We are a student team that enters a planetary rover competition each year. We need a four-wheeled Mars rover with an arm, driven by radio from a tent out of sight of the course.

1. Drive on sand, gravel and loose stones at 0.75 m/s or more on the flat, even near the end of a charge. Turn on the spot.
2. Climb a 25° slope, and stand on it with the power off.
3. At normal ride height, pass over a rock 150 mm high and 300 mm wide.
4. Keep four wheels down on rough ground. The driver must be able to raise, lower and level the body by radio, over at least 120 mm.
5. Lift 5 kg with the load 0.55 m ahead of the front wheels, standing within 10° of level. Pick objects up to 75 mm wide off the ground, and scoop loose soil.
6. Give the driver one view from at least 1 m above ground and one of the gripper. Both must turn and tilt.
7. Run 1.5 hours on a charge at a mean 280 W, on our 24 V system.
8. Pass a gate 1.6 m wide at any body height. Weigh no more than 60 kg, for a team lift.
9. Carry an emergency stop within a marshal's reach, which takes the power from every drive, and an amber lamp. Both are our stock units for 22 mm panel holes.
10. Work outdoors in dry, dusty weather.
11. We need two a year. It is a middle-priced machine: money goes where it wins tasks. A small prototype workshop will build it, with one welder and no budget for moulds or special gear cutters. Students must be able to repair it between runs with hand tools.

**Design reasoning**

**What the brief asks in newtons**

My mass budget is 47 kg. Adding up pieces and wiring suggests nearer 52 kg, so I size for 52 kg plus the 5 kg load: 57 kg, or 559 N.

- Climbing 25°: 559 × sin 25° = 236 N, plus about 61 N for soft ground (12% of the normal load). On four 260 mm tyres that is 297 × 0.13 / 4 = 9.7 N m a wheel.
- Standing on 25°: 236 × 0.13 / 4 = 7.7 N m a wheel.
- Lifting: 49 N at the end of a long arm, which also loads the front legs.

**1. Turn by skidding, on a wide track**

Steered wheels would need four more pivots and drives. Skidding needs torque instead. With a side friction of 0.7 and a wheelbase of 846 mm, the scrub moment is 0.7 × 559 × 0.423 = 165 N m. Four wheels about 0.64 m from the centreline overcome it with 64 N each, or 8.4 N m. On sand, rolling adds 559 × 0.12 × 0.13 / 4 = 2.2 N m. These 10.6 N m are just over the motors' rating but far below their current limit, so short turns are possible and the steering gear goes. The track is 1270 mm in front and 1299 mm behind.

**2. Two motors and one bronze wheel at each corner**

Each wheel has two 60 W gear motors of 0.75 N m and 750 rpm. Each drives a worm, and both worms mesh with one 20-tooth wheel on the axle.

- Ratio: a single-start worm could hold the slope by itself, but 750 / 20 = 37.5 rpm gives only 0.51 m/s. Two starts give 75 rpm and 1.02 m/s.
- Torque: 2 × 0.75 × 10 × 0.7 = 10.5 N m, against 9.7.
- Holding: a two-start worm can be driven backwards, so the motors have spring-applied brakes. One brake a wheel would give 0.8 × 10 = 8 N m, against 7.7, before any help from worm friction. That is too little to keep 57 kg from rolling onto someone, so both motors of each pair are the braked type: 2 × 8 = 16 N m, for about 0.1 kg a rover and four more pairs of brake wires.
- Thrust: at the current limit the wheel gets 24 N m. Each worm takes half, 12 / 0.0153 = 780 N, on a double-row 3001 bearing with a static rating of 3.75 kN. One worm alone would take twice that.

The worms are hardened C45. The throated bronze wheels are bought, because cutting them needs a special hob. The mesh runs in grease in a milled 6061 housing, behind a lip seal.

**3. Air legs, because the body must move**

A passive rocker suspension keeps four wheels down but cannot lower the body. Coil springs would need a lifting drive at each leg as well. A 32 mm air cylinder does both jobs: the air shut in is the spring, and a valve sets the height.

- Each leg has two 12 mm plate wishbones, 320 mm between pivots, on M6 rod ends.
- At 8 bar a strut gives 804 mm² × 0.8 N/mm² = 643 N. With the body low, a front strut acts on 132 mm: 85 N m. At full height it acts on 97 mm: 62 N m.
- With the arm stretched and loaded, a front wheel carries about 200 N. Lifting the body then asks 200 × 0.312 = 62 N m when it is low, and 200 × 0.202 = 40 N m at full height. Standing still, the tyres also scrub sideways: at a friction of 0.7 that adds 200 × 0.7 × 0.248 = 35 N m at full height, 75 in all against 62. So the driver must draw the arm in first: a quarter of the weight, 140 N, asks 53 N m.
- The front pivots are tilted nose-up by 10°, so a front wheel moves back as it rises over a stone.

**4. A welded tube frame**

The frame is 1000 × 290 × 216 mm, of 20 × 20 × 2 mm 6061 tube. A folded sheet tub would need local stiffening at every leg and strut mount. Here the lugs are welded to posts and lower rails, and the strut towers to the top rails. Trays, a shelf, a 4 mm deck and an acrylic lid complete it; its sides stay open.

**5. Linear actuators for shoulder and elbow**

The links are 337 and 321 mm, with 322 mm from wrist to fingertips. The elbow always keeps at least 31° of bend, so the load's centre reaches 906 mm from the shoulder, or 632 mm ahead of the front tyres.

| Axis | Needed, with an estimate of the arm's weight | Given |
|---|---|---|
| Shoulder | 49 × 0.906 + 32 = 76 N m | 1500 N × 75 mm = 112 N m |
| Elbow | 49 × 0.593 + 14 = 43 N m | at least 55 N m |
| Wrist pitch | 49 × 0.272 + 3 = 16 N m | 3 × 30 × 0.29 = 26 N m |
| Base, 10° tilt | 80 × sin 10° = 14 N m | 3.5 × 7 × 0.95 = 23 N m |

A worm drive at the shoulder would need nearly five times the torque that the wrist needs, and its weight would sit at the joint. Self-locking actuators hold the load without current. The price is speed: 2.7°/s at the shoulder.

The links are pairs of 3 mm 6061 plates joined by spacers and folded webs. Shoulder and elbow turn on two 6001 bearings each, the base on two 6005.

**6. A hand that grips and scoops**

One pinion moves two racks, and the jaws run on a profile rail. They open to 84 mm and press with 80 N each. Holding 5 kg needs a friction of 49 / 160 = 0.31, which rubber pads should give on dry stone. A fixed scoop sits below. With the forearm upright the wrist comes down to 546 + 337 sin 7° − 321 = 266 mm, so 322 mm of hand reaches the ground.

**7. Power, stop and wiring**

- A 22.2 V, 20 Ah pack holds 444 Wh: 444 / 280 = 1.6 h.
- The stop button opens a contactor and the brakes' supply together. The valves close and hold the legs.
- Wheel cables are tied along the upper wishbones. 6 mm hoses run from the valve block to both ports of each strut.
- The arm's cables go through a conduit to the turret and in a braid along the links; at the wrist they lie open. The mast comes off with one bolt and one plug.

**Making two a year without moulds**

- Frame: tube sawn square or mitred, TIG welded; closed tubes are vented.
- Plates, trays and webs: laser-cut from sheet, bent where needed; threads and close-fitting holes are drilled or tapped afterwards.
- Gear housings, wrist yoke and jaw blocks: milled, with pockets that suit ordinary cutters.
- Axles, worms, rims and hubs: turned, with bearing seats that belong together cut in one chucking where possible.
- Motor holders, shroud and camera brackets: printed.
- Bought: motors, actuators, struts, bearings, rod ends, worm wheels, tyres, servos, cameras, valves and compressor.

**Assembly and service**

1. Weld the frame; set rivet nuts and the mast foot.
2. Fit trays, battery, air system and boards, with the wires and hoses between them.
3. Build wishbones and wheel drives on the bench, bolt them on, then add struts and wheels.
4. Build the arm's base on the deck, screw the deck down, and hang the base motor under it.
5. Add links, actuators, wrist and hand.
6. Fit mast, antenna and cameras, lay the remaining wires and hoses, and close the lid. Test stop and brakes with the wheels raised.

The axle comes out as a cartridge once its worms are drawn. A tyre comes off with the spoke disc and bead ring.

**Check against the brief**

1. Speed: met by calculation, 1.02 m/s at 24 V and 0.85 m/s at 20 V. Turning: 8.4 of 10.5 N m on firm ground, but 10.6 on sand; how long the motors stand that is to be tested there.
2. Slope: standing is met by calculation, 7.7 of 16 N m with two brakes a wheel. Climbing takes 9.7 of 10.5 N m if all four wheels grip alike. That margin is thin and rests on guesses for soil and worm friction, so pull and grip are to be tested on a slope with the load aboard. If the pull falls short, the gear motors must be geared lower; the speed at 20 V leaves 13% for that.
3. Rock: met, 179 mm under the rear pivot lugs. The wishbones slope down outside them, so the driver must centre the rock.
4. Body height: travel met with the arm drawn in, 157 mm behind and 174 mm in front; the lowest part is on rubber buffers. Keeping four wheels down is to be tested, since shut-in air is a stiff spring. Setting the height by radio is missed: there are no stroke sensors, and the driver can't set it by eye from a tent out of sight. Each leg needs an angle sensor on its upper wishbone, read out by radio. The sensor's mount, its cable along the moving leg and four more inputs on the control board have to be worked out.
5. Arm: load and reach met by calculation, 632 mm at shoulder height. The 0.55 m holds down to 0.25 m above ground; on the ground itself the reach is about 0.3 m. Jaws: met, 84 mm. Grip and scooping are to be tested.
6. Views: met. The mast camera is 1.15 m up, and 1.08 m with the body lowered. The second sits on the wrist.
7. Running time: 1.6 h by calculation, with the pack run right down; the mean draw is to be tested. The 1.5 h take 420 of the 444 Wh, which an aged or cold pack won't give, so a larger pack has to be chosen before release.
8. Width: met, 1435 mm at the widest leg position, over the hub screws. Mass: 47 kg budgeted, 52 kg feared; both pass, to be weighed.
9. Lamp: met. Stop: it cuts every drive, but a marshal's reach isn't shown. The button is on the rear face, 368 mm up, and ISO 13850 asks for 0.6 to 1.7 m, so it must move up, for instance to the mast.
10. Dust: to be tested. The wheels' gear housings are sealed, but their motors have cooling slots, and dust can reach the circuit boards through the frame's open sides. So the boards get a protective lacquer, with their sockets masked, and each wheel motor has a filter sleeve over its slots; how warm the motors run under it has to be tested. The arm's gears are open too and need cleaning after each run.
11. Price: not costed. No moulds or special gear cutters are needed. Repair between runs with hand tools is to be tried.

The outer rod ends are loaded in bending and will give first in a hard landing. They are cheap and change with two spanners, but a break lets the wheel go, so this stays open. Standing, 100 N on 15 mm already puts about 140 N/mm² into the root of the M6 thread. Landing loads and fatigue have to be worked out before release, and thicker rod ends fitted if these don't hold. The struts stay under pressure with the power off. So the air receiver has a hand vent, and the elbows on both sides of every strut have flush release buttons. With the stop pressed, all of them are emptied by hand before anyone loosens a leg. The body sinks as they open, so two wooden blocks from the rover's toolbox go under it first, at normal ride height. They are 280 mm long, to carry both lower rails: one is 190 mm high and stands behind, the other is 225 mm high and stands under the front end of the nose, with its top sawn to the nose's 10°.

The model that follows doesn't have the leg sensors, the larger pack or the higher stop button yet, and I won't release it without them.

design.py (build123d, millimetres) builds the pieces and their assembly, and ends with product, the parts list, where each made piece names the folder of its shop programs. Its other words: bodies: what moves as one, the first standing still; joins: how the copies of a body hold; joints: a tree, each at 0 in the pose drawn; loops: pins that close a linkage; couples: gears, screws, belts and cables; rolls: how it runs on the floor; order: each copy with the way it comes from, and how far; show: about six seconds of the product at work; along: threaded on before the wire is fixed; bends: pressed aside as the other moves; yearly: how many are made in a year; spec: the ratings, loads, sizes and flows of such a product; drives: what moves each axis; tools: tool points with their payload; harnesses: wires and cables with their ends, holds and runs, cut to length. Part 1 of 5:

FILE: design.py
"""Four-wheeled competition Mars rover: air-sprung double wishbones, twin-motor worm drives, five-axis arm, camera mast. It drives toward -x."""

from collections import defaultdict
from contextlib import contextmanager
from math import acos, asin, atan, atan2, cos, degrees, hypot, pi, radians, sin, sqrt, tan

from build123d import *


# ---- Threads and bearings
PITCH = {2: 0.4, 3: 0.5, 4: 0.7, 5: 0.8, 6: 1.0, 8: 1.25}
CLEAR = {2: 2.4, 3: 3.4, 4: 4.5, 5: 5.5, 6: 6.6, 8: 8.4}
BEARINGS = {"608": (8, 22, 7), "626": (6, 19, 6), "3001": (12, 28, 12), "6001": (12, 28, 8), "6005": (25, 47, 12), "6902": (15, 28, 7)}
LEAD_IN = 0.5  # chamfer on shaft ends and bores
EDGE_BREAK = 0.3  # chamfer on both faces round the outlines and windows of the large plates, which are drawn sharp
TIGHT = 0.012  # bearing seats are so much under size, M7; journals are js5, a light push fit, and drawn at their nominal size
SLIDE = 0.01  # a seat that an outer ring slides into is so much over size: the middle of H7
FLOAT = 0.2  # the second bearing of a pair stands so far off its shoulder, so that no bolt loads the balls
OVERTRAVEL = 3  # degrees from the end of a range to its hard stop
KEYS = {5: (32, 3, 2.3), 6: (14, 3.5, 2.8)}  # DIN 6885 A, by width: length, depth in the shaft, depth in the hub
RIVET_HOLE, RIVET_NUT_HOLE, CLINCH_HOLE = 4.1, 6, 5.4  # for 4 mm blind rivets, M4 rivet nuts and M4 clinch nuts
SIDES = (-1, 1)  # left, right

# ---- Frame
TUBE, TUBE_WALL = 20, 2
FRAME_HALF, FRAME_SIDE = 500, 145
FRAME_TOP, FRAME_BOTTOM = 416, 200
RAIL_Y, UNDER_TOP = FRAME_SIDE - TUBE / 2, FRAME_TOP - TUBE
CROSS_LENGTH = 2 * (FRAME_SIDE - TUBE)
KICK, KICK_X, NOSE_LENGTH = 10, -245, 260  # the nose rises from KICK_X forward
POST_X = {"Nose post": -490, "Front post": -324}
REAR_POST_X = (330, 490)
TOP_CROSS_X = (-490, -345, -150, 330, 490)
FLOOR_CROSS_X = (-230, 50, 330, 490)
NOSE_CROSS_X = (-250, -110)  # along the nose
TRAY_RIVET_Y = 108
DECK_T, DECK_END = 4, -150
DECK_Z = FRAME_TOP + DECK_T
DECK_SCREW_X = (-465, -300, -235, -168)
LID_SCREW_X, RAIL_TIE_X = (-120, 125, 370), (8, 36, 190)
TRAY_T, TRAY_WIDTH = 2, 240
TRAY_Z = FRAME_BOTTOM + TUBE + TRAY_T
SHELF_X, SHELF_LENGTH = 45, 260
SHELF_POSTS = [(SHELF_X + a * 120, b * 110) for a in SIDES for b in SIDES]

# ---- Legs: x along the pivots, y outward, z up
STATIONS = {"front": (-408, 231, KICK), "rear": (420, 190, 0)}  # lower pivot's x and z, and its kick-up
PIVOT_Y, PIVOT_RISE = 160, 115
LEG, LEG_RANGES = 320, {"front": (-28, 10), "rear": (-19, 11)}  # the whole stroke of the struts; plus lowers the frame
WISHBONE_T, INNER_SPAN, OUTER_SPAN = 12, 82, 52.5  # spans: middle to each rod end
WISHBONE_EDGE, WISHBONE_RAIL = 18, 19
BALL_WIDTH, LUG_T = 9, 5
GUSSET_TOP, GUSSET_FOOT, GUSSET_HEIGHT = 22, 6, 80
EYE_ALONG, EYE_HEIGHT, EYE_T, EYE_SCREWS = 230, 22, 9.8, (-11, 11)
CONE_ALONG, CONE_HEIGHT = 212, 62
TOWER_Y, TOWER_HEIGHT, TOWER_GAP = 215, 51, 16.6
STRUT_BORE, STRUT_ROD, STRUT_CAP_D, STRUT_NOSE_D = 32, 12, 36, 24
STRUT_STROKE, STRUT_BODY, STRUT_NOSE, CLEVIS_REACH = 80, 156, 14, 40  # ISO 8140 clevis
BUFFER_LENGTH = 20  # it takes the last 8 mm of the stroke
STRUT_THREAD = (-47, -24)  # from the clevis pin; it takes the clevis, its lock nut and the buffer's washer
STRUT_CLOSED = STRUT_BODY + 49 - STRUT_THREAD[1]
STRUT_PORTS = (25, STRUT_BODY - 9)
STRUT_BOLT, STRUT_BOLT_SHANK = 45, 23  # ISO 4014 M8: the strut's eye swings on the plain shank

# ---- Wheel drive: y outward and z up from the knuckle's lower pivot
TYRE_D, TYRE_WIDTH, TYRE_KNOBS = 260, 110, 30
RIM_D, BEAD_WIDTH, WHEEL_Y = 101.6, 80, 180  # 4 inch bead seat
LIP_D, LIP_T, LIP_ROUND, RIM_BORE = 122, 4, 3, 80  # the rim's flanges
VALVE_HOLE = 11.5  # for a TR87 valve
DISC_D, DISC_T, DISC_HUB, SPOKES, RIM_SCREW_R = 108, 6, 38, 6, 44.5
AXLE_Z, KNUCKLE_T, KNUCKLE_REACH = 22, 8, 100
HOUSING_HALF, HOUSING_Y, HOUSING_Z = 40, (36, 82), (-9, 112)
HOUSING_SCREWS = ((76, 12), (76, 100))
WORM_X, WORM_Y, WORM_FOOT = 22.5, 58, -3
WORM_MODULE, WORM_LENGTH, WORM_BEVEL = 1.5, 26, 3.5  # the bevel takes the feather edges off the thread's ends
DRIVE_STARTS, DRIVE_WORM_D, DRIVE_TEETH, DRIVE_FACE = 2, 14.3, 20, 14
AXLE_D, AXLE_START, GEAR_START, GEAR_END, SLEEVE_START, SEAL_START = 15, 42, 49, 84, 167, 169.5
FLANGE_T, FLANGE_SCREW_R = 5, 24.5
HOLDER_FLOOR, HOLDER_HEIGHT, HOLDER_SCREW_Y = 7, 53, 17
MOTOR_D, MOTOR_PILOT, MOTOR_SCREW_R, MOTOR_SHAFT = 36, 22, 14, 17
GEARHEAD, MOTOR_CAN, MOTOR_COUNTERBORE = 41, 57, (6.6, 3.5)
BRAKE_D, BRAKE_LENGTH = 22, 12
AXLE_KEY, AXLE_KEYS, AXLE_THREAD = 5, (24.5, 168.5), (6, 16)
POCKET_R = 8.5  # corners of milled pockets

# ---- The driven end of every worm, from the shoulder of its thrust bearing on
THRUST_BORE, THRUST_D, THRUST_WIDTH = BEARINGS["3001"]
CLIP_GROOVE, CLIP_GROOVE_WIDTH = 11.5, 1.1  # DIN 471 12 x 1
NUT_D, NUT_PITCH, NUT_BORE, NUT_SLOT = 30, 1.5, 23, (5, 2)
THRUST_BORES = [(NUT_D, 26), (NUT_D - NUT_PITCH, 19), (THRUST_D, 0)]  # diameter, and where its floor lies
COUPLING_D, COUPLING_START, COUPLING_HUB, COUPLING_GAP, COUPLING_TONGUE = 20, 16, 10, 8, (5, 3)
STUB_D, STUB_FLAT, MOTOR_REACH = 8, 3, 49
WORM_TAIL = [(16, 0), (THRUST_BORE, COUPLING_START - 1), (STUB_D - 0.02, COUPLING_START + COUPLING_HUB)]
DRIVE_THRUST_Z = HOUSING_Z[1] + HOLDER_FLOOR - MOTOR_REACH

# ---- Turned pieces: (diameter, up to z), from z = 0
DRIVE_WORM = [(5.99, 6.5), (9.8, 12), (DRIVE_WORM_D + 2 * WORM_MODULE, 12 + WORM_LENGTH), (9.8, 46), *((d, DRIVE_THRUST_Z - WORM_FOOT + z) for d, z in WORM_TAIL)]
DRIVE_WORM_MIDDLE = AXLE_Z - WORM_FOOT
BEARING_NUT = [(THRUST_D - 0.3, 16), (NUT_D, 28)]
AXLE = [(AXLE_D, GEAR_END - AXLE_START), (18, 118), (AXLE_D, 126), (AXLE_D - 0.02, 187.5)]
AXLE_TUBE, AXLE_TUBE_BORE = [(35.96, 4), (60, 4 + FLANGE_T), (36, 96)], [(29, 82), (28 - TIGHT, 89), (26, 96)]
RIM_BARREL, RIM_BARREL_BORE = [(LIP_D, LIP_T), (RIM_D, LIP_T + BEAD_WIDTH)], [(96, BEAD_WIDTH - 6), (RIM_BORE, LIP_T + BEAD_WIDTH)]
BASE_HOUSING, BASE_HOUSING_BORE = [(84, 8), (57, 54)], [(47 - TIGHT, 16 + FLOAT), (42, 42), (47 - TIGHT, 54)]
SPINDLE, SPINDLE_KEY, SPINDLE_THREAD = [(19.97, 22), (25, 71.5), (31, 76.5), (60, 84.5)], 11, (8, 16)
PIVOT_HUB, PIVOT_HUB_BORE = [(34.04, 3), (38, 87), (34.04, 90)], [(28 - TIGHT, 8 + FLOAT / 2), (24, 82 - FLOAT / 2), (28 - TIGHT, 90)]
MAST_FOOT, MAST_SOCKET, POST_HOLE_DOWN = [(15.4, 70), (17, 122), (20, 128), (15.8, 168)], 15.5, 40  # its spigot reaches down into a rear post

# ---- Arm: in each link x runs forward along it, y up, z to the right
RANGES = {"base": (-135, 135), "shoulder": (-36, 29), "elbow": (-70, 13), "wrist pitch": (-98, 82), "wrist roll": (-90, 90), "pan": (-60, 60), "tilt": (-30, 30)}
BASE_X, BASE_SCREW_R, SPINDLE_SCREW_R = -255, 35.5, 22
BASE_GEAR_Z, BASE_TEETH, BASE_PINION_TEETH, BASE_FACE = 402, 119, 17, 10  # module 1
BASE_CENTRES = (BASE_TEETH + BASE_PINION_TEETH) / 2
BASE_BEARING_Z, BASE_STOP_R, CROSS_PIN = (4, 42), 51, 3
BASE_MOTOR_POSTS = [(-54, -26), (-54, 15), (30, -26), (30, 0)]
BASE_PLATE_T, BASE_MOTOR_DROP = 4, 19
BASE_MOTOR_SCREWS = [(x, y) for x in (-35, 13) for y in (-15, 15)]
SHROUD_FRONT, SHROUD_REAR, SHROUD_HALF, SHROUD_HEIGHT, SHROUD_SLOPE, SHROUD_WALL = -105, 48, 62, 57, 41, 3
SHROUD_SCREWS = [(x, y) for x in (-35, 40) for y in (-54, 54)]
LAMP_UP_SLOPE, LAMP_WIRE = 32, (-56, 38)
TABLE_Z, TABLE_LENGTH, TABLE_WIDTH, TABLE_LEDGE, TABLE_T = 487, 70, 104, 6, 18
CHEEK_SCREW_X, TABLE_RECESS = (-24, 0, 24), (56, 10)
SHOULDER_AHEAD, SHOULDER_Z = 27, 546
PLATE_T, INNER_GAP, OUTER_GAP = 3, 84, 94
UPPER_ARM, UPPER_ARM_ANGLE = 337, 43
FOREARM, FOREARM_ANGLE, HAND_ANGLE = 321, -1, 7
CHEEK_PIN, CHEEK_SPACERS = (-113, 62), [(-78, -1), (-36, 0)]
CHEEK_CLIP, CHEEK_CLIP_LEAN = (-60, -9), 25
SHOULDER_ROD_PIN, ELBOW_FOOT_PIN, ELBOW_ROD_PIN = (274, 75), (17, -40), (73, -64)
UPPER_SPACERS = [(229, -13), (294, 14), (294, 57), (162, 14)]
UPPER_HOLES = [(204, 33), (120, -22), (74, 15), (67, -37), (54, -38), (41, -39)]
BACK_WEB_AT, BACK_WEB_ANGLE, BACK_WEB_LENGTH, BACK_WEB_SCREWS = (211, 49), 14, 116, 6
FOREARM_SPACERS = [(70, 15), (191, 19)]
FOREARM_HOLES = [(140, 19), (215, 20), (240, 21)]
BELLY_WEB_AT, BELLY_WEB_ANGLE, BELLY_WEB_LENGTH, BELLY_WEB_SCREWS = (194, -65.5), 11.3, 136, 6
WEB_T, WEB_FLANGE, WEB_SCREW_Y = 3, 14.5, 10
ACTUATOR_CLOSED, ACTUATOR_STROKE, ACTUATOR_EYE, ACTUATOR_TUBE_END, ACTUATOR_MOTOR_X = 230, 125, 20, 204, -37
SHOULDER_CLOSED = 255  # the shoulder's actuator has a longer rod, which lowers the scoop into the ground
PIN_D, SPACER_D = 10, 8
PIN_SCREW, LOW_HEAD = 12, (10, 1.5)  # low heads on the forearm's pin pass inside the upper arm's plates

# ---- Wrist and hand
PITCH_WORM_D, PITCH_TEETH, PITCH_FACE, PITCH_CENTRES, PITCH_SLOPE, PITCH_WORM_Z = 17.8, 30, 16, 31.5, 12, 23
PITCH_WORM_MIDDLE, PITCH_THRUST_Z = 31, 24
PITCH_MOTOR_FACE = PITCH_THRUST_Z + MOTOR_REACH
PITCH_WORM = [(7.99, 7.5), (12, 18), (PITCH_WORM_D + 2 * WORM_MODULE, 18 + WORM_LENGTH), (12, 52), *((d, PITCH_WORM_MIDDLE + PITCH_THRUST_Z + z) for d, z in WORM_TAIL)]
CRADLE_HALF, CRADLE_T, CRADLE_EAR, CRADLE_SCREWS = 18, 6, 12, [(a * 14.5, b * 15.5) for a in SIDES for b in SIDES]
BULKHEAD_T, BULKHEAD_SCREW_X, CAM_T, CAM_REACH = 8, (-9, 9), 4, 28
PITCH_SCREW_R = 14
YOKE_R, YOKE_LENGTH, YOKE_STEP, YOKE_BOSS_D = 18, 105, 62, 24
YOKE_BOSS, YOKE_LEFT, YOKE_SEAT, YOKE_RIGHT = -40.8, -36, 8, 20
ROLL_TEETH, ROLL_PINION_TEETH, ROLL_MOTOR_ANGLE, ROLL_BORE_DEPTH = 48, 32, 22.5, 36  # module 1
ROLL_CENTRES = (ROLL_TEETH + ROLL_PINION_TEETH) / 2
ROLL_SPINDLE = [(15, 35.7), (19, 44.7), (ROLL_TEETH + 2, 52.7), (42, 55.7)]
ROLL_STOP_R, ROLL_STOP_ANGLE, ROLL_STOP_RELIEF, ROLL_LUG_R = 19.5, 225, (4.5, 4.5), 17
ROLL_PLATE_SCREWS, ROLL_THREAD, ROLL_RELIEF = [(-11, 29), (11, 29)], (6, 12), (22, 45)
PALM_X, PALM_T, PALM_TOP, PALM_BOTTOM, PALM_FLANGE, PALM_WIDTH, PALM_SCREW_R = 125, 3, 37, -36, 40, 72, 15
RAIL_LENGTH, RAIL_PITCH, CARRIAGE_LENGTH, CARRIAGE_HEIGHT = 178, 25, 45.4, 13  # size 12 miniature profile rail, long carriages
RAIL_SCREW_Z, JAW_STOP_Z = [s * k * RAIL_PITCH for k in (1, 2, 3) for s in SIDES], [s * (RAIL_LENGTH / 2 + 3.5) for s in SIDES]
JAW_X = PALM_X + PALM_T + CARRIAGE_HEIGHT
JAW_Z, JAW_TRAVEL, JAW_BLOCK, JAW_WIDTH, JAW_COUNTERBORE = 66, 42, 24, 28, (6.2, 2)
CARRIAGE_SCREWS = [(y, z) for y in (-10, 10) for z in (-10, 10)]
JAW_PINION_X, JAW_PINION_TEETH = 147, 18  # module 1
JAW_MOTOR_SCREWS = [(x, y) for x in (-25, 8) for y in (-9, 9)]
RACK_Y, RACK_FACE, RACK_DEPTH, RACK_ENDS, RACK_SCREW_X = 19.5, 8, 10, (-7, 80), 14
RACK_SCREW_Z = (JAW_Z - 11, JAW_Z + 11)
FINGER_LENGTH, FINGER_T, FINGER_SCREW_X, PAD_T = 181, 8, (6, 18), 2
SCOOP_T, SCOOP_LENGTH, SCOOP_WIDTH, SCOOP_SIDE, SCOOP_START, SCOOP_SCREW = 2, 152, 56, 16, 8, (26, 14)
PEDESTAL_TOP, PEDESTAL_FLOOR, PEDESTAL_SCREWS, WRIST_CAMERA_X = 78, 5.4, [(46, -24), (46, -4)], 48

# ---- Cameras, mast and antenna
SERVO_EARS, SERVO_MIDDLE, SERVO_SPLINE_TOP, SERVO_HUB = (-19.2, 8.6), -5.3, 13.8, 11.3
SEAT_HEIGHT, SEAT_SCREW_Y, BRACKET_T = 18, 13, 4.5
TILT_HEIGHT, TILT_Y, CAMERA_SCREW_X = 33, -2.5, (26, 36)
MAST_X, MAST_D, MAST_WALL, MAST_LENGTH, MAST_BOLT, MAST_CAMERA_AHEAD = 490, 20, 2, 734, 20, 40
ANTENNA_X, ANTENNA_OUT, ANTENNA_LENGTH, ANTENNA_HOLDER_X = 393, 13, 285, 362
CONDUIT_CLIP_X, CONDUIT_CLIP_SCREW = -198, 16

# ---- Equipment on the floor tray and the shelf
BATTERY_AT, BATTERY = (398, -8), (105, 176, 160)
STRAP_T, STRAP_WIDTH, STRAP_FOOT, STRAP_PAD_LENGTH = 2, 25, 20, 160
FOAM_T, FOAM_SQUEEZED = 6, 4
STRAP_HEIGHT = BATTERY[2] + FOAM_SQUEEZED
STRAP_SCREWS = [(0, s * (BATTERY[1] / 2 + 13)) for s in SIDES]
FLOOR_UNITS = {"Compressor": ((245, -78), (0, 32)), "Valve block": ((-17, 0), (52, 0)), "Radio": ((115, -40), (0, 62)), "Air receiver": ((240, 70), (0, 38))}  # place, and a foot's hole
SHELF_UNITS = {"Contactor": ((-6, -80), (0, 27))}
FOOT_T = 3
STOP_AT = (70, 368)
BOARD_T, BOARD_LIFT, BOARD_MARGIN = 1.6, 8, 5
BOARDS = {"Power board": (120, 80), "Wheel board": (110, 90), "Arm board": (150, 110), "Control board": (150, 100)}
WHEEL_BOARD_AT, POWER_BOARD_AT = {"front": (-15, 40), "rear": (105, 40)}, (102, -64)
ARM_BOARD_AT, ARM_BOARD_Z, BRACKET_SCREWS = (-165, -20), 85, [(-45, 18), (55, 18)]
CONTROL_BOARD_X = -180  # along the nose


# ======== Features that many pieces share

UP = (Align.CENTER, Align.CENTER, Align.MIN)
DOWN = (Align.CENTER, Align.CENTER, Align.MAX)
X, Y, Z = Vector(1, 0, 0), Vector(0, 1, 0), Vector(0, 0, 1)


def at(origin=(0, 0, 0), z=Z, x=None):
    """A place, by its origin and axes."""
    return Plane(origin, x_dir=x, z_dir=z).location


def polar(radius, angle):
    return radius * cos(radians(angle)), radius * sin(radians(angle))


def ring(radius, count, z=0.0, start=45.0, out=Z):
    """Places on a bolt circle."""
    return [at((*polar(radius, start + 360 * k / count), z), out) for k in range(count)]


def block(xs, ys, zs, mode=Mode.ADD):
    """A box between limits."""
    with Locations((sum(xs) / 2, sum(ys) / 2, sum(zs) / 2)):
        Box(abs(xs[1] - xs[0]), abs(ys[1] - ys[0]), abs(zs[1] - zs[0]), mode=mode)


def boss(places, d, height):
    with Locations(*places):
        Cylinder(d / 2, height, align=UP)


def holes(places, d, depth):
    """Holes whose places lie on the face, with z out of it."""
    with Locations(*places):
        Cylinder(d / 2, depth, align=DOWN, mode=Mode.SUBTRACT)


def tapped(places, d, depth):
    """Blind threads, with the tap drill three pitches deeper."""
    holes(places, d, depth)
    holes(places, d - PITCH[d], depth + 3 * PITCH[d])


def seat(place, d, depth):
    """A bore with its lead-in."""
    holes([place], d, depth)
    with Locations(place):
        Cone(d / 2 - LEAD_IN, d / 2 + LEAD_IN, 2 * LEAD_IN, align=DOWN, mode=Mode.SUBTRACT)


def outline(points, radius=0.0):
    """A polygon; a third number at a corner, or else radius, rounds it."""
    corners = [p[:2] for p in points]
    turning = sum(a[0] * b[1] - a[1] * b[0] for a, b in zip(corners, corners[1:] + corners[:1]))
    with BuildSketch() as shape:
        Polygon(*(corners if turning > 0 else corners[::-1]), align=None)
        for p in points:
            if r := p[2] if len(p) > 2 else radius:
                fillet(shape.vertices().sort_by_distance((p[0], p[1], 0))[0], r)
    return shape.sketch


def stepped(steps, inside=False):
    """Corners (radius, z) of a stepped shaft or bore, with its edges chamfered."""
    points, start, way = [], 0, -1 if inside else 1
    for k, (d, end) in enumerate(steps):
        low, high = (min(LEAD_IN, way * (d - steps[n][0]) / 4) if 0 <= n < len(steps) else LEAD_IN for n in (k - 1, k + 1))
        points += [(d / 2 - way * low, start), (d / 2, start + low)] if low > 0 else [(d / 2, start)]
        points += [(d / 2, end - high), (d / 2 - way * high, end)] if high > 0 else [(d / 2, end)]
        start = end
    return points


def turned(steps, bore=None):
    """Revolves a stepped outside, and a bore given as steps or as one diameter."""
    length = steps[-1][1]
    inner = stepped(bore if isinstance(bore, list) else [(bore, length)], True) if bore else [(0, 0), (0, length)]
    revolve(Plane.XZ * outline(stepped(steps) + inner[::-1]), Axis.Z)


def folded(path, t):
    """Section of a sheet that lies to the left of path and is bent at a radius of one thickness."""
    ways = [(Vector(b) - Vector(a)).normalized() for a, b in zip(path, path[1:])]
    right, left = [], []
    for point, before, after in zip(path, ways[:1] + ways, ways + ways[-1:]):
        turn = before.cross(after).Z
        across = Vector(point) + Z.cross(before + after) * (t / (1 + before.dot(after)))
        radii = (0, 0) if abs(turn) < 1e-6 else (2 * t, t) if turn > 0 else (t, 2 * t)
        right.append((*point, radii[0]))
        left.append((across.X, across.Y, radii[1]))
    return outline(right + left[::-1])


def channel_path(width, side):
    return [(-width / 2, side), (-width / 2, 0), (width / 2, 0), (width / 2, side)]


BACKLASH = 0.12


def gear_outline(module, teeth, helix=0.0):
    """Involute teeth of 20 degrees, one of them on +x."""
    pitch_r = module * teeth / 2 / cos(radians(helix))
    pressure = atan(tan(radians(20)) / cos(radians(helix)))
    base, tip, root = pitch_r * cos(pressure), pitch_r + module, pitch_r - 1.25 * module
    low = max(base, root)
    flank = [(r, degrees(pi / 2 / teeth - BACKLASH / 2 / pitch_r + tan(pressure) - pressure - tan(acos(base / r)) + acos(base / r))) for r in (low, (low + tip) / 2, tip)]
    edges, step = [], 360 / teeth
    for k in range(teeth):
        rising, falling = ([polar(r, k * step + s * half) for r, half in flank] for s in SIDES)
        gap = [falling[0], polar(root, k * step + flank[0][1]), polar(root, (k + 1) * step - flank[0][1]), polar(low, (k + 1) * step - flank[0][1])]
        edges += [Edge.make_three_point_arc(*rising), Edge.make_line(rising[2], falling[2]), Edge.make_three_point_arc(*falling[::-1])]
        edges += [Edge.make_line(a, b) for a, b in zip(gap, gap[1:]) if (Vector(a) - Vector(b)).length > 1e-6]
    return Face(Wire(edges))


def lead_angle(starts, pitch_d):
    return degrees(asin(starts * WORM_MODULE / pitch_d))


def worm_lead(starts, pitch_d):
    return pi * pitch_d * tan(radians(lead_angle(starts, pitch_d)))


WORM_ROOT_WIDTH = 1.1


def worm_grooves(starts, pitch_d, middle):
    """Cuts right-handed grooves, one of which crosses +x at the height middle."""
    lead, root, depth = worm_lead(starts, pitch_d), pitch_d / 2 - 1.25 * WORM_MODULE, 2.25 * WORM_MODULE + 0.3
    narrow, wide = WORM_ROOT_WIDTH / 2, WORM_ROOT_WIDTH / 2 + depth * tan(radians(20))
    section = Plane.XZ * outline([(root, -narrow), (root + depth, -wide), (root + depth, wide), (root, narrow)])
    one_turn = Solid.sweep(section.face(), Wire([Edge.make_helix(lead, lead, root)]), is_frenet=True)
    turns = int((WORM_LENGTH / 2 + wide) / lead) + 1
    for start in range(starts):
        for k in range(-turns, turns):
            add(Pos(0, 0, middle + k * lead) * Rot(0, 0, 360 * start / starts) * one_turn, mode=Mode.SUBTRACT)


def worm_wheel(teeth, starts, worm_d, centres, middle, face):
    """The throated rim of a worm wheel, with a tooth on +x; each gap is what the right-handed worm sweeps out."""
    rise = worm_lead(starts, worm_d) / 2 / pi
    pitch_r, worm_root, worm_tip = rise * teeth / starts, worm_d / 2 - 1.25 * WORM_MODULE, worm_d / 2 + 1.2 * WORM_MODULE
    outside = pitch_r + 1.5 * WORM_MODULE

    def flank(r, z, side):
        angles = []
        for k in range(-40, 41):
            across, along = polar(r, k)
            radius = hypot(centres - across, z)
            half = (2 * pi * rise / starts - WORM_ROOT_WIDTH + BACKLASH) / 2 - (radius - worm_root) * tan(radians(20))
            if radius < worm_tip + 0.01:
                angles.append(side * (radians(k) - (along - rise * atan2(z, centres - across)) / pitch_r) + half / pitch_r)
        return Vector(*polar(r, degrees(side * max(angles))), z)

    def section(z):
        root = centres - sqrt(worm_tip**2 - z**2)
        left, right = ([flank(root + (outside + 0.6 - root) * share, z, s) for share in (0, 0.15, 0.4, 0.7, 1)] for s in SIDES)
        return Wire([Edge.make_spline(left), Edge.make_line(left[-1], right[-1]), Edge.make_spline(right[::-1]), Edge.make_line(right[0], left[0])])

    gap = Solid.make_loft([section((face / 2 + 0.1) * k / 3) for k in range(-3, 4)])
    boss([(0, 0, middle - face / 2)], 2 * outside, face)
    with Locations((0, 0, middle)):
        Torus(centres, centres - pitch_r - WORM_MODULE, mode=Mode.SUBTRACT)
    add([Pos(0, 0, middle) * Rot(0, 0, (k + 0.5) * 360 / teeth) * gap for k in range(teeth)], mode=Mode.SUBTRACT)


def keyseat(d, z, width):
    with BuildSketch(Plane((d / 2, 0, z), x_dir=Z, z_dir=X)) as slot:
        SlotOverall(KEYS[width][0], width)
    extrude(slot.sketch, -KEYS[width][1], mode=Mode.SUBTRACT)


def keyway(d, length, width):
    block((0, d / 2 + KEYS[width][2]), (-width / 2, width / 2), (0, length), Mode.SUBTRACT)


CAP_HEAD = {2: 3.8, 3: 5.5, 4: 7, 5: 8.5, 6: 10}


def stop_angles(axis, r, other_r, d):
    """Where two screw heads stand, from the one that meets them just past the ends of an axis's range."""
    apart = degrees(acos((r**2 + other_r**2 - CAP_HEAD[d] ** 2) / (2 * r * other_r)))
    return [s * (RANGES[axis][1] + OVERTRAVEL + apart) for s in SIDES]


def square_tube(length, start=0.0, end=0.0):
    """Frame tube along z; start and end are its mitres, which rise toward +x."""
    half, inner = TUBE / 2, TUBE / 2 - TUBE_WALL
    low, high = half * tan(radians(start)), half * tan(radians(end))
    extrude(Plane.XZ * outline([(-half, -low), (half, low), (half, length + high), (-half, length - high)]), half, both=True)
    block((-inner, inner), (-inner, inner), (-TUBE, length + TUBE), Mode.SUBTRACT)


# ======== Frame. Rails lie along z, with x up.

VENT = 3.2  # lets the air out of a tube that is welded shut


def top_rail(side_screws, mast=False):
    with BuildPart() as rail:
        square_tube(2 * FRAME_HALF)
        for x in DECK_SCREW_X + LID_SCREW_X:
            seat(at((TUBE / 2, 0, x + FRAME_HALF), X), RIVET_NUT_HOLE, TUBE_WALL)
        for x in side_screws:
            seat(at((0, TUBE / 2, x + FRAME_HALF), Y), RIVET_NUT_HOLE, TUBE_WALL)
        if mast:
            holes([at((TUBE / 2, 0, MAST_X + FRAME_HALF), X)], MAST_SOCKET, TUBE)
    return rail.part


ANTENNA_SCREWS = (-26, -38)


def make_left_top_rail():
    return top_rail([CONDUIT_CLIP_X + CONDUIT_CLIP_SCREW, *(ANTENNA_HOLDER_X + x for x in ANTENNA_SCREWS)], mast=True)


def make_right_top_rail():
    return top_rail([])


def make_bottom_rail():
    with BuildPart() as rail:
        square_tube(FRAME_HALF - KICK_X, start=KICK / 2)
    return rail.part


def make_nose_rail():
    with BuildPart() as rail:
        square_tube(NOSE_LENGTH, start=-KICK, end=-KICK / 2)
    return rail.part


def post_length(x):
    """From the lower rail's top to the top rail's underside."""
    floor = TUBE / 2 / cos(radians(KICK)) + (KICK_X - x) * tan(radians(KICK)) if x < KICK_X else TUBE / 2
    return FRAME_TOP - FRAME_BOTTOM - 1.5 * TUBE - floor


def post(x, vent=VENT):
    with BuildPart() as tube:
        square_tube(post_length(x), start=-KICK if x < KICK_X else 0)
        holes([at((TUBE / 2, 0, post_length(x) - POST_HOLE_DOWN), X)], vent, TUBE_WALL)
    return tube.part


def make_nose_post():
    return post(POST_X["Nose post"])


def make_front_post():
    return post(POST_X["Front post"])


def make_rear_post():
    """Under the mast, its vent takes the screw of the mast foot."""
    return post(REAR_POST_X[0], CLEAR[5])


def make_cross_tube():
    with BuildPart() as tube:
        square_tube(CROSS_LENGTH)
        holes([at((TUBE / 2, 0, CROSS_LENGTH / 2 + s * TRAY_RIVET_Y), X) for s in SIDES], RIVET_HOLE, TUBE_WALL)
    return tube.part


def make_pivot_lug():
    """Its waist lets the wishbones swing through the strut's whole stroke."""
    foot, waist = FRAME_SIDE - PIVOT_Y, [(10, 5, 6), (0, 16, 6), (0, PIVOT_RISE - 16, 6), (10, PIVOT_RISE - 5, 6)]
    with BuildPart() as lug:
        extrude(outline([(foot, -11), (10, -11, 9), *waist, (10, PIVOT_RISE + 22, 9), (foot, PIVOT_RISE + 22)]), LUG_T)
        holes([(0, 0, LUG_T), (0, PIVOT_RISE, LUG_T)], CLEAR[6], LUG_T)
    return lug.part


def make_lug_gusset():
    """Fills the corner behind an upright post, so that the leaning lug is welded along its whole length."""
    with BuildPart() as gusset:
        extrude(outline([(0, -4), (4, 0), (GUSSET_TOP, 0), (GUSSET_FOOT, -GUSSET_HEIGHT, 3), (0, -GUSSET_HEIGHT)]), LUG_T / 2, both=True)
    return gusset.part


def tower_plate(height):
    """Stands on the top rail and laps its outer face; the strut's pin is the origin."""
    face = FRAME_SIDE - TOWER_Y
    with BuildPart() as plate:
        extrude(outline([(face - 18, -height), (face, -height), (face, -height - 16), (face + 8, -height - 16, 3), (26, 11, 11), (-55, 11, 3)]), LUG_T)
        holes([(0, 0, LUG_T)], CLEAR[8], LUG_T)
    return plate.part


def make_tower_plate():
    return tower_plate(TOWER_HEIGHT)


def make_tall_tower_plate():
    return tower_plate(TOWER_HEIGHT + (TOWER_GAP + LUG_T) * tan(radians(KICK)))


def tower_notches(station):
    x, z, kick = STATIONS[station]
    middle = x + (DECK_Z - z) * tan(radians(kick))
    for s in SIDES:
        extrude(outline([(middle + a * 19, s * y) for a, y in ((-1, 121), (1, 121), (1, 160), (-1, 160))], 3), DECK_T, mode=Mode.SUBTRACT)


BASE_MOTOR = at((0, BASE_CENTRES, 0), Z, -X)  # from the base's axis
BASE_STOPS = [polar(BASE_STOP_R, angle) for angle in stop_angles("base", BASE_STOP_R, BASE_STOP_R, 5)]


def make_deck():
    base = Pos(BASE_X, 0, DECK_T)
    with BuildPart() as deck:
        extrude(outline([(-FRAME_HALF, -FRAME_SIDE), (DECK_END, -FRAME_SIDE), (DECK_END, FRAME_SIDE), (-FRAME_HALF, FRAME_SIDE)], 2), DECK_T)
        tower_notches("front")
        holes([(x, s * RAIL_Y, DECK_T) for x in DECK_SCREW_X for s in SIDES], CLEAR[4], DECK_T)
        holes([base], 40, DECK_T)
        holes([base * p for p in ring(BASE_SCREW_R, 4)], CLEAR[5], DECK_T)
        holes([base * Pos(p) for p in BASE_STOPS], CLEAR[5], DECK_T)
        holes([base * BASE_MOTOR * Pos(p) for p in BASE_MOTOR_POSTS], CLEAR[4], DECK_T)
        holes([base * Pos(p) for p in SHROUD_SCREWS], CLEAR[3], DECK_T)
        holes([base * Pos(LAMP_WIRE)], 10, DECK_T)  # the lamp's lead
    return deck.part


def make_lid():
    corner = FRAME_HALF - 26, 26 - FRAME_SIDE  # cut away for the mast
    with BuildPart() as lid:
        extrude(outline([(DECK_END + 1, -FRAME_SIDE), (corner[0], -FRAME_SIDE), corner, (FRAME_HALF, corner[1]), (FRAME_HALF, FRAME_SIDE), (DECK_END + 1, FRAME_SIDE)], 3), DECK_T)
        tower_notches("rear")
        with BuildSketch():  # notches pass the cable ties on the rail
            with Locations(*[(x, -FRAME_SIDE) for x in RAIL_TIE_X]):
                SlotOverall(2 * (TUBE + 7), 8, rotation=90)
        extrude(amount=DECK_T, mode=Mode.SUBTRACT)
        holes([(x, s * RAIL_Y, DECK_T) for x in LID_SCREW_X for s in SIDES], CLEAR[5], DECK_T)  # wide, for the plastic to grow
    return lid.part


def feet(place, hole):
    """The two holes by which a unit is screwed down."""
    return [(place[0] + s * hole[0], place[1] + s * hole[1]) for s in SIDES]


def board_holes(name):
    return [(a * (BOARDS[name][0] / 2 - BOARD_MARGIN), b * (BOARDS[name][1] / 2 - BOARD_MARGIN)) for a in SIDES for b in SIDES]


def shifted(points, by):
    return [(x + by[0], y + by[1]) for x, y in points]


def tray(front, rear, patterns):
    """A flat tray; patterns are pairs of hole centres and their diameter."""
    with BuildPart() as sheet:
        extrude(outline([(front, -TRAY_WIDTH / 2), (rear, -TRAY_WIDTH / 2), (rear, TRAY_WIDTH / 2), (front, TRAY_WIDTH / 2)], 5), TRAY_T)
        for centres, d in patterns:
            holes([(*p, TRAY_T) for p in centres], d, TRAY_T)
    return sheet.part


FLOOR_RIVETS = [(x, s * TRAY_RIVET_Y) for x in FLOOR_CROSS_X for s in SIDES]
NOSE_RIVETS = [(x, s * TRAY_RIVET_Y) for x in NOSE_CROSS_X for s in SIDES]
FLOOR_NUTS = [p for unit in FLOOR_UNITS.values() for p in feet(*unit)] + shifted(STRAP_SCREWS, BATTERY_AT) + shifted(BRACKET_SCREWS, ARM_BOARD_AT)
SHELF_NUTS = [p for unit in SHELF_UNITS.values() for p in feet(*unit)]


def make_floor_tray():
    return tray(FLOOR_CROSS_X[0] - TUBE / 2, FRAME_HALF, [(FLOOR_RIVETS, RIVET_HOLE), (SHELF_POSTS, CLEAR[4]), (FLOOR_NUTS, CLINCH_HOLE)])


def make_nose_tray():
    board = [(CONTROL_BOARD_X + y, x) for x, y in board_holes("Control board")]
    return tray(NOSE_CROSS_X[0] - TUBE / 2, NOSE_CROSS_X[1] + TUBE / 2, [(NOSE_RIVETS, RIVET_HOLE), (board, CLEAR[3])])


def make_shelf():
    boards = [p for place in WHEEL_BOARD_AT.values() for p in shifted(board_holes("Wheel board"), place)] + shifted(board_holes("Power board"), POWER_BOARD_AT)
    return tray(SHELF_X - SHELF_LENGTH / 2, SHELF_X + SHELF_LENGTH / 2, [(SHELF_POSTS, CLEAR[4]), (boards, CLEAR[3]), (SHELF_NUTS, CLINCH_HOLE)])


BRACKET_PATH = [(0, ARM_BOARD_Z + BOARDS["Arm board"][1] / 2), (0, 0), (30, 0)]


def make_board_bracket():
    with BuildPart() as bracket:
        extrude(Plane.YZ * folded(BRACKET_PATH, TRAY_T), BOARDS["Arm board"][0] / 2, both=True)
        holes([at((x, 0, ARM_BOARD_Z + y), -Y) for x, y in board_holes("Arm board")], CLEAR[3], TRAY_T)
        holes([(*p, TRAY_T) for p in BRACKET_SCREWS], CLEAR[4], TRAY_T)
    return bracket.part


STRAP_PATH = [(s * (BATTERY[1] / 2 + out), z) for s, out, z in ((-1, STRAP_FOOT, 0), (-1, 0, 0), (-1, 0, STRAP_HEIGHT), (1, 0, STRAP_HEIGHT), (1, 0, 0), (1, STRAP_FOOT, 0))]


def make_battery_strap():
    with BuildPart() as strap:
        extrude(Plane.YZ * folded(STRAP_PATH, STRAP_T), STRAP_WIDTH / 2, both=True)
        holes([(*p, STRAP_T) for p in STRAP_SCREWS], CLEAR[4], STRAP_T)
    return strap.part


CHOCK_PATH = channel_path(BATTERY[0] + 1.5 + 2 * TRAY_T, 18)


def make_battery_chock():
    """A channel under the battery and the strap's feet; its sides stop the battery fore and aft."""
    with BuildPart() as chock:
        extrude(Plane.XZ * folded(CHOCK_PATH, TRAY_T), BATTERY[1] / 2 + STRAP_FOOT, both=True)
        holes([(*p, TRAY_T) for p in STRAP_SCREWS], CLEAR[4], TRAY_T)
    return chock.part


def make_battery_pad():
    """At its free thickness; the strap squeezes it by a third."""
    with BuildPart() as pad:
        with BuildSketch():
            RectangleRounded(STRAP_WIDTH, STRAP_PAD_LENGTH, 2)
        extrude(amount=FOAM_T)
    return pad.part


def make_stop_panel():
    top = FRAME_TOP - STOP_AT[1] - 5
    with BuildPart() as panel:
        extrude(outline([(-30, -26), (30, -26), (30, top), (-30, top)], 4), PLATE_T)
        holes([(0, 0, PLATE_T)], 22.3, PLATE_T)  # IEC 60947-5-1 panel hole
    return panel.part


# ======== Legs


def wishbone(centres, d):
    inner, outer, far, rib = INNER_SPAN + WISHBONE_RAIL / 2, OUTER_SPAN + WISHBONE_RAIL / 2, LEG - WISHBONE_EDGE, WISHBONE_RAIL / 2
    half = [(inner, WISHBONE_EDGE, 2), (inner, 48, 20), (outer, 190, 60), (outer, far, 2)]
    windows = [[(rib, 42), (inner - WISHBONE_RAIL, 42), (50, 155), (rib, 155)], [(rib, 178), (outer - WISHBONE_RAIL, 178), (outer - WISHBONE_RAIL, 282), (rib, 282)]]
    with BuildPart() as plate:
        extrude(outline(half + [(-x, y, r) for x, y, r in half[::-1]]), WISHBONE_T / 2, both=True)
        for s in SIDES:
            for window in windows:
                extrude(outline([(s * x, y) for x, y in window], 6), WISHBONE_T, both=True, mode=Mode.SUBTRACT)
            tapped([at((s * INNER_SPAN, WISHBONE_EDGE, 0), -Y), at((s * OUTER_SPAN, far, 0), Y)], 6, 20)
        holes([(0, y, WISHBONE_T / 2) for y in centres], d, WISHBONE_T)
    return plate.part


def make_upper_wishbone():
    return wishbone([EYE_ALONG + y for y in EYE_SCREWS], CLEAR[5])


def make_lower_wishbone():
    return wishbone([CONE_ALONG], 6)


def make_strut_eye():
    with BuildPart() as eye:
        extrude(outline([(-18, -EYE_HEIGHT), (18, -EYE_HEIGHT), (18, -8, 4), (7, 10, 8), (-7, 10, 8), (-18, -8, 4)]), EYE_T / 2, both=True)
        seat(Pos(0, 0, EYE_T / 2), PIN_D, EYE_T)
        tapped([at((x, -EYE_HEIGHT, 0), -Y) for x in EYE_SCREWS], 5, 10)
    return eye.part


def make_knuckle_plate():
    ear, top = PIVOT_RISE + 10, HOUSING_Z[1] - 1
    middle = (top - 10) / 2
    with BuildPart() as plate:
        extrude(outline([(-10, -10, 9), (KNUCKLE_REACH, -10, 3), (KNUCKLE_REACH, top, 3), (38, top, 4), (24, ear, 6), (-10, ear, 9), (-10, ear - 15, 9), (22, ear - 38, 4), (22, 28, 4), (-10, 5, 9)]), KNUCKLE_T / 2, both=True)
        windows = [[(31, middle - 21), (57, middle), (31, middle + 21)]]
        for s in SIDES:
            windows.append([(16, middle + s * 52), (67, middle + s * 52), (67, middle + s * 8)])
            windows.append([(84, middle + s * 6), (93, middle + s * 6), (93, middle + s * 52), (84, middle + s * 52)])
        for window in windows:
            extrude(outline(window, 4), KNUCKLE_T, both=True, mode=Mode.SUBTRACT)
        holes([(0, z, KNUCKLE_T / 2) for z in (0, PIVOT_RISE)], 6, KNUCKLE_T)
        holes([(*p, KNUCKLE_T / 2) for p in HOUSING_SCREWS], CLEAR[5], KNUCKLE_T)
    return plate.part


# ======== Wheel drive

HOUSING_MOUTH = at((0, HOUSING_Y[1], AXLE_Z), Y, X)
HOUSING_BORES = [(36, HOUSING_Y[1] - GEAR_START), (28 + SLIDE, HOUSING_Y[1] - AXLE_START + FLOAT), (22, HOUSING_Y[1] - AXLE_START + 1)]  # diameter, depth
WORM_BORES = [(20, HOUSING_Z[1] - WORM_FOOT - 6), (19 - TIGHT, HOUSING_Z[1] - WORM_FOOT), (14, HOUSING_Z[1] - WORM_FOOT + 1.5)]
HOUSING_POCKET, HOUSING_POCKET_DEPTH = [(x, z, 6.2) for x, z in ((-6.5, 50), (6.5, 50), (6.5, 92), (-6.5, 92))], 42
GREASE_PORT = at((WORM_X, HOUSING_Y[0], AXLE_Z), -Y)  # the housing is half filled with polyglycol worm gear grease


def thrust_seat(mouths, depth):
    """The seat of a worm's thrust bearing, and the thread of its nut."""
    for d, floor in THRUST_BORES:
        holes(mouths, d, depth - floor)


def make_gear_housing():
    with BuildPart() as housing:
        block((-HOUSING_HALF, HOUSING_HALF), HOUSING_Y, HOUSING_Z)
        seat(HOUSING_MOUTH, *HOUSING_BORES[0])
        for d, depth in HOUSING_BORES[1:]:
            holes([HOUSING_MOUTH], d, depth)
        worms = [(s * WORM_X, WORM_Y, HOUSING_Z[1]) for s in SIDES]
        thrust_seat(worms, HOUSING_Z[1] - DRIVE_THRUST_Z)
        for d, depth in WORM_BORES:
            holes(worms, d, depth)
        holes([GREASE_PORT], 6, WORM_Y - HOUSING_Y[0])
        extrude(Plane.XZ.offset(-HOUSING_Y[1]) * outline(HOUSING_POCKET), HOUSING_POCKET_DEPTH, mode=Mode.SUBTRACT)
        tapped([HOUSING_MOUTH * p for p in ring(FLANGE_SCREW_R, 4)], 4, 8.5)
        tapped([(0, WORM_Y + s * HOLDER_SCREW_Y, HOUSING_Z[1]) for s in SIDES], 4, 10.5)
        tapped([at((s * HOUSING_HALF, *p), X * s) for s in SIDES for p in HOUSING_SCREWS], 5, 10)
    return housing.part


def make_motor_holder():
    with BuildPart() as holder:
        with BuildSketch():
            with Locations((-WORM_X, 0), (WORM_X, 0)):
                RegularPolygon(23, 8, major_radius=False, rotation=22.5)
        extrude(amount=HOLDER_HEIGHT)
        block((-WORM_X, WORM_X), (-23, 23), (0, HOLDER_FLOOR))
        holes([(s * WORM_X, 0, HOLDER_HEIGHT) for s in SIDES], MOTOR_D + 0.6, HOLDER_HEIGHT - HOLDER_FLOOR)
        holes([(s * WORM_X, 0, HOLDER_FLOOR) for s in SIDES], MOTOR_PILOT + 0.4, HOLDER_FLOOR)
        motor_screws = [at((a * WORM_X, b * MOTOR_SCREW_R, 0), -Z) for a in SIDES for b in SIDES]
        holes(motor_screws, CLEAR[3], HOLDER_FLOOR)
        holes(motor_screws, *MOTOR_COUNTERBORE)
        holes([(0, s * HOLDER_SCREW_Y, HOLDER_FLOOR) for s in SIDES], CLEAR[4], HOLDER_FLOOR)
    return holder.part


def worm(steps, starts, pitch_d, middle):
    """A worm on its shaft, with a circlip groove behind the thrust bearing and a flat for the coupling."""
    shoulder = steps[-len(WORM_TAIL)][1]
    with BuildPart() as thread:
        boss([(0, 0, middle - WORM_LENGTH / 2)], steps[2][0], WORM_LENGTH)
        chamfer(thread.edges().filter_by(GeomType.CIRCLE), WORM_BEVEL)
        worm_grooves(starts, pitch_d, middle)
    with BuildPart() as shaft:
        turned([steps[0], *steps[3:]])
        add(thread.part)
        add(Pos(0, 0, shoulder + THRUST_WIDTH) * sleeve(THRUST_BORE + 1, CLIP_GROOVE, CLIP_GROOVE_WIDTH), mode=Mode.SUBTRACT)
        block((STUB_FLAT, STUB_D), (-STUB_D, STUB_D), (shoulder + COUPLING_START, steps[-1][1]), Mode.SUBTRACT)
    return shaft.part


def make_drive_worm():
    return worm(DRIVE_WORM, DRIVE_STARTS, DRIVE_WORM_D, DRIVE_WORM_MIDDLE)


def make_bearing_nut():
    """Clamps the thrust bearing's outer ring; the coupling runs inside it."""
    length, (width, depth) = BEARING_NUT[-1][1], NUT_SLOT
    with BuildPart() as nut:
        turned(BEARING_NUT)
        holes([(0, 0, length)], NUT_BORE, length)
        block((-width / 2, width / 2), (-NUT_D, NUT_D), (length - depth, length), Mode.SUBTRACT)
    return nut.part


def make_axle():
    with BuildPart() as axle:
        turned(AXLE)
        for z in AXLE_KEYS:
            keyseat(AXLE_D, z, AXLE_KEY)
        tapped([(0, 0, AXLE[-1][1])], *AXLE_THREAD)
    return axle.part


def make_axle_tube():
    with BuildPart() as tube:
        turned(AXLE_TUBE, AXLE_TUBE_BORE)
        holes(ring(FLANGE_SCREW_R, 4, AXLE_TUBE[1][1]), CLEAR[4], FLANGE_T)
    return tube.part


VALVE = at((RIM_D / 2, 0, RIM_BARREL[-1][1] - BEAD_WIDTH / 2), X, -Z)
RIM_LIP = (LIP_D / 2, LIP_T, LIP_ROUND)
RIM_OUTSIDE = [*stepped(RIM_BARREL)[:2], RIM_LIP, *stepped(RIM_BARREL)[-3:]]


def make_rim_barrel():
    with BuildPart() as barrel:
        revolve(Plane.XZ * outline(RIM_OUTSIDE + stepped(RIM_BARREL_BORE, True)[::-1]), Axis.Z)
        holes(ring(RIM_SCREW_R, SPOKES, RIM_BARREL[-1][1], 30), 5, 10)
        holes([VALVE], VALVE_HOLE, 6)
    return barrel.part


def make_bead_ring():
    """The rim's outer flange, which comes off with the spoke disc to let the tyre on."""
    with BuildPart() as flange:
        revolve(Plane.XZ * outline([(RIM_BORE / 2, 0), (LIP_D / 2, 0), RIM_LIP, (RIM_BORE / 2, LIP_T)]), Axis.Z)
        holes(ring(RIM_SCREW_R, SPOKES, LIP_T, 30), CLEAR[5], LIP_T)
    return flange.part


SEAL_SLEEVE = [(20, WHEEL_Y + BEAD_WIDTH / 2 + LIP_T + DISC_T - DISC_HUB - SLEEVE_START)]


def make_seal_sleeve():
    """The seal runs on it, and the wheel's screw clamps it between hub and bearing."""
    with BuildPart() as tube:
        turned(SEAL_SLEEVE)
        holes([(0, 0, SEAL_SLEEVE[0][1])], AXLE_D + 0.02, SEAL_SLEEVE[0][1])
    return tube.part


SPOKE_DISC = [(26, DISC_HUB - DISC_T), (DISC_D, DISC_HUB)]


def spoke_window(angle):
    return outline([(*polar(10, angle), 3), (*polar(48, angle - 19), 4), (*polar(50.5, angle), 20), (*polar(48, angle + 19), 4)])


def make_spoke_disc():
    with BuildPart() as disc:
        turned(SPOKE_DISC, AXLE_D)
        for k in range(SPOKES):
            extrude(spoke_window(360 * k / SPOKES), DISC_HUB, mode=Mode.SUBTRACT)
        holes(ring(RIM_SCREW_R, SPOKES, DISC_HUB, 30), CLEAR[5], DISC_T)
        keyway(AXLE_D, DISC_HUB, AXLE_KEY)
    return disc.part


# ======== Arm base


def make_base_housing():
    with BuildPart() as housing:
        turned(BASE_HOUSING, BASE_HOUSING_BORE)
        holes(ring(BASE_SCREW_R, 4, out=-Z), 5, BASE_HOUSING[0][1])
    return housing.part


def make_base_spindle():
    with BuildPart() as spindle:
        turned(SPINDLE)
        keyseat(20, SPINDLE_KEY, 6)
        tapped([at(z=-Z)], *SPINDLE_THREAD)
        holes(ring(SPINDLE_SCREW_R, 4, SPINDLE[-1][1]), 6, SPINDLE[-1][1] - SPINDLE[-2][1])
    return spindle.part


BASE_GEAR = [(BASE_TEETH + 2, BASE_FACE), (31, 22)]

def make_base_gear():
    with BuildPart() as gear:
        extrude(gear_outline(1, BASE_TEETH), BASE_FACE)
        boss([(0, 0, 0)], *BASE_GEAR[1])
        seat(Pos(0, 0, BASE_GEAR[1][1]), 20, BASE_GEAR[1][1])
        seat(at(z=-Z), 20, BASE_FACE)
        keyway(20, BASE_GEAR[1][1], 6)
        holes(ring(36, 6, BASE_FACE, 0), 24, BASE_FACE)
        holes([(0, -BASE_STOP_R, BASE_FACE)], 5, BASE_FACE)
    return gear.part


PINIONS = {"Base pinion": (BASE_PINION_TEETH, BASE_FACE, 14, 7.5, 8, None), "Roll pinion": (ROLL_PINION_TEETH, 8, 16, 6.5, 8, 4), "Jaw pinion": (JAW_PINION_TEETH, 8, 14, 5.7, 6, 3)}  # teeth, face, hub, hub length, bore, and the set screw of those without a cross pin
GRUB_FROM_TEETH, BASE_PINION_START = 3, 1.5
CROSS_PIN_Z = BASE_PINION_START + PINIONS["Base pinion"][3] - GRUB_FROM_TEETH


def pinion(teeth, face, hub, hub_length, bore, grub):
    with BuildPart() as gear:
        boss([(0, 0, 0)], hub, hub_length)
        extrude(Pos(0, 0, hub_length) * gear_outline(1, teeth), face)
        holes([(0, 0, hub_length + face)], bore, hub_length + face)
        if grub:
            holes([at((hub / 2, 0, hub_length - GRUB_FROM_TEETH), X)], grub, hub / 2)
        else:
            holes([at((0, hub / 2, hub_length - GRUB_FROM_TEETH), Y)], CROSS_PIN, hub)
    return gear.part


def make_base_pinion():
    return pinion(*PINIONS["Base pinion"])


def make_base_motor_plate():
    with BuildPart() as plate:
        extrude(outline([(-61, -33), (37, -33), (37, 22), (-61, 22)], 6), BASE_PLATE_T)
        for centres, d in ((BASE_MOTOR_POSTS, 4), (BASE_MOTOR_SCREWS, CLEAR[4]), ([(0, 0)], 16)):
            holes([(*p, BASE_PLATE_T) for p in centres], d, BASE_PLATE_T)
    return plate.part


LAMP = Pos(SHROUD_FRONT, 0, 0) * Rot(0, -SHROUD_SLOPE, 0) * Pos(LAMP_UP_SLOPE, 0, 0)


def make_shroud():
    def wedge(inset):
        foot, height = SHROUD_FRONT + inset / sin(radians(SHROUD_SLOPE)), SHROUD_HEIGHT - inset
        return Plane.XZ * outline([(foot, 0), (SHROUD_REAR - inset, 0), (SHROUD_REAR - inset, height), (foot + height / tan(radians(SHROUD_SLOPE)), height)])

    with BuildPart() as shroud:
        extrude(wedge(0), SHROUD_HALF, both=True)
        extrude(wedge(SHROUD_WALL), SHROUD_HALF - SHROUD_WALL, both=True, mode=Mode.SUBTRACT)
        for x, y in SHROUD_SCREWS:
            block((x - 5.5, x + 5.5), (y - 5.5, y + 5.5), (0, SHROUD_HEIGHT - 1))
        holes([at(p, -Z) for p in SHROUD_SCREWS], 2.3, 10)
        holes([(0, 0, SHROUD_HEIGHT)], BASE_HOUSING[1][0] + 1, SHROUD_WALL + 1)
        holes([LAMP], 22.4, SHROUD_WALL)
    return shroud.part


CHEEK_SCREW_HEIGHT = (TABLE_LEDGE + TABLE_T) / 2


def make_turntable():
    with BuildPart() as table:
        block((-TABLE_LENGTH / 2, TABLE_LENGTH / 2), (-TABLE_WIDTH / 2, TABLE_WIDTH / 2), (0, TABLE_LEDGE))
        fillet(table.edges().filter_by(Axis.Z), 3)
        block((-TABLE_LENGTH / 2, TABLE_LENGTH / 2), (-INNER_GAP / 2, INNER_GAP / 2), (0, TABLE_T))
        holes(ring(SPINDLE_SCREW_R, 4, TABLE_T), CLEAR[6], TABLE_T)
        holes([(0, 0, TABLE_T)], *TABLE_RECESS)
        tapped([at((x, s * INNER_GAP / 2, CHEEK_SCREW_HEIGHT), Y * s) for x in CHEEK_SCREW_X for s in SIDES], 5, 8.5)
    return table.part


# ======== Arm links


def side_plate(points, patterns):
    with BuildPart() as plate:
        extrude(outline(points), PLATE_T / 2, both=True)
        for centres, d in patterns:
            holes([(*p, PLATE_T / 2) for p in centres], d, PLATE_T)
    return plate.part


def web_stations(length, count):
    return [(k + 0.5) * length / count - length / 2 for k in range(count)]


def web_screws(place, angle, length, count):
    """Where a web's screws pass the side plates."""
    return [tuple((Pos(place) * Rot(0, 0, angle) * Pos(x, WEB_SCREW_Y)).position)[:2] for x in web_stations(length, count)]


HUB_SEAT = 34
CHEEK_FOOT = TABLE_Z + TABLE_LEDGE - SHOULDER_Z
CHEEK_SCREWS = [(x - SHOULDER_AHEAD, TABLE_Z + CHEEK_SCREW_HEIGHT - SHOULDER_Z) for x in CHEEK_SCREW_X]
BACK_SCREWS = web_screws(BACK_WEB_AT, BACK_WEB_ANGLE, BACK_WEB_LENGTH, BACK_WEB_SCREWS)
BELLY_SCREWS = web_screws(BELLY_WEB_AT, BELLY_WEB_ANGLE, BELLY_WEB_LENGTH, BELLY_WEB_SCREWS)
CRADLE = Pos(FOREARM, 0, 0) * Rot(0, 0, -PITCH_SLOPE) * at((0, -PITCH_CENTRES, PITCH_WORM_Z), -X, Y)  # z along the worm, x toward its wheel
CRADLE_BACK = PITCH_WORM_Z - INNER_GAP / 2
BULKHEAD_SCREWS = [tuple((CRADLE * Pos(x, 0, PITCH_MOTOR_FACE - BULKHEAD_T / 2)).position)[:2] for x in BULKHEAD_SCREW_X]
CLIP_SEAT = Pos(CHEEK_CLIP) * Rot(0, 0, -CHEEK_CLIP_LEAN)


def make_turret_cheek():
    shape = [(8, CHEEK_FOOT), (8, -30, 6), (25, -14, 12), (25, 22, 15), (6, 36, 8), (-56, 42, 8), (-126, 92, 11), (-132, 55, 18), (-84, -8, 30), (-62, -40, 10), (-62, CHEEK_FOOT)]
    return side_plate(shape, [([(0, 0)], HUB_SEAT), ([CHEEK_PIN], CLEAR[6]), (CHEEK_SPACERS, CLEAR[4]), (CHEEK_SCREWS, CLEAR[5]), ([tuple((CLIP_SEAT * Pos(CONDUIT_CLIP_SCREW, 0)).position)[:2]], 3)])


def make_upper_arm_plate():
    shape = [(4, -55, 8), (UPPER_ARM + 52, -25, 26), (283, 90, 4), (-30, 14, 18)]
    return side_plate(shape, [([(0, 0), (UPPER_ARM, 0)], CLEAR[8]), ([SHOULDER_ROD_PIN, ELBOW_FOOT_PIN], CLEAR[6]), (UPPER_SPACERS + UPPER_HOLES, CLEAR[4]), (BACK_SCREWS, CLEAR[3])])


def make_forearm_plate():
    shape = [(-58, 24, 24), (48, -74, 10), (125, -80, 40), (FOREARM + 14, -38, 8), (FOREARM + 14, 30, 8)]
    return side_plate(shape, [([(0, 0)], HUB_SEAT), ([(FOREARM, 0)], CLEAR[8]), ([ELBOW_ROD_PIN], CLEAR[6]), (FOREARM_SPACERS + FOREARM_HOLES + BULKHEAD_SCREWS, CLEAR[4]), (BELLY_SCREWS, CLEAR[3])])
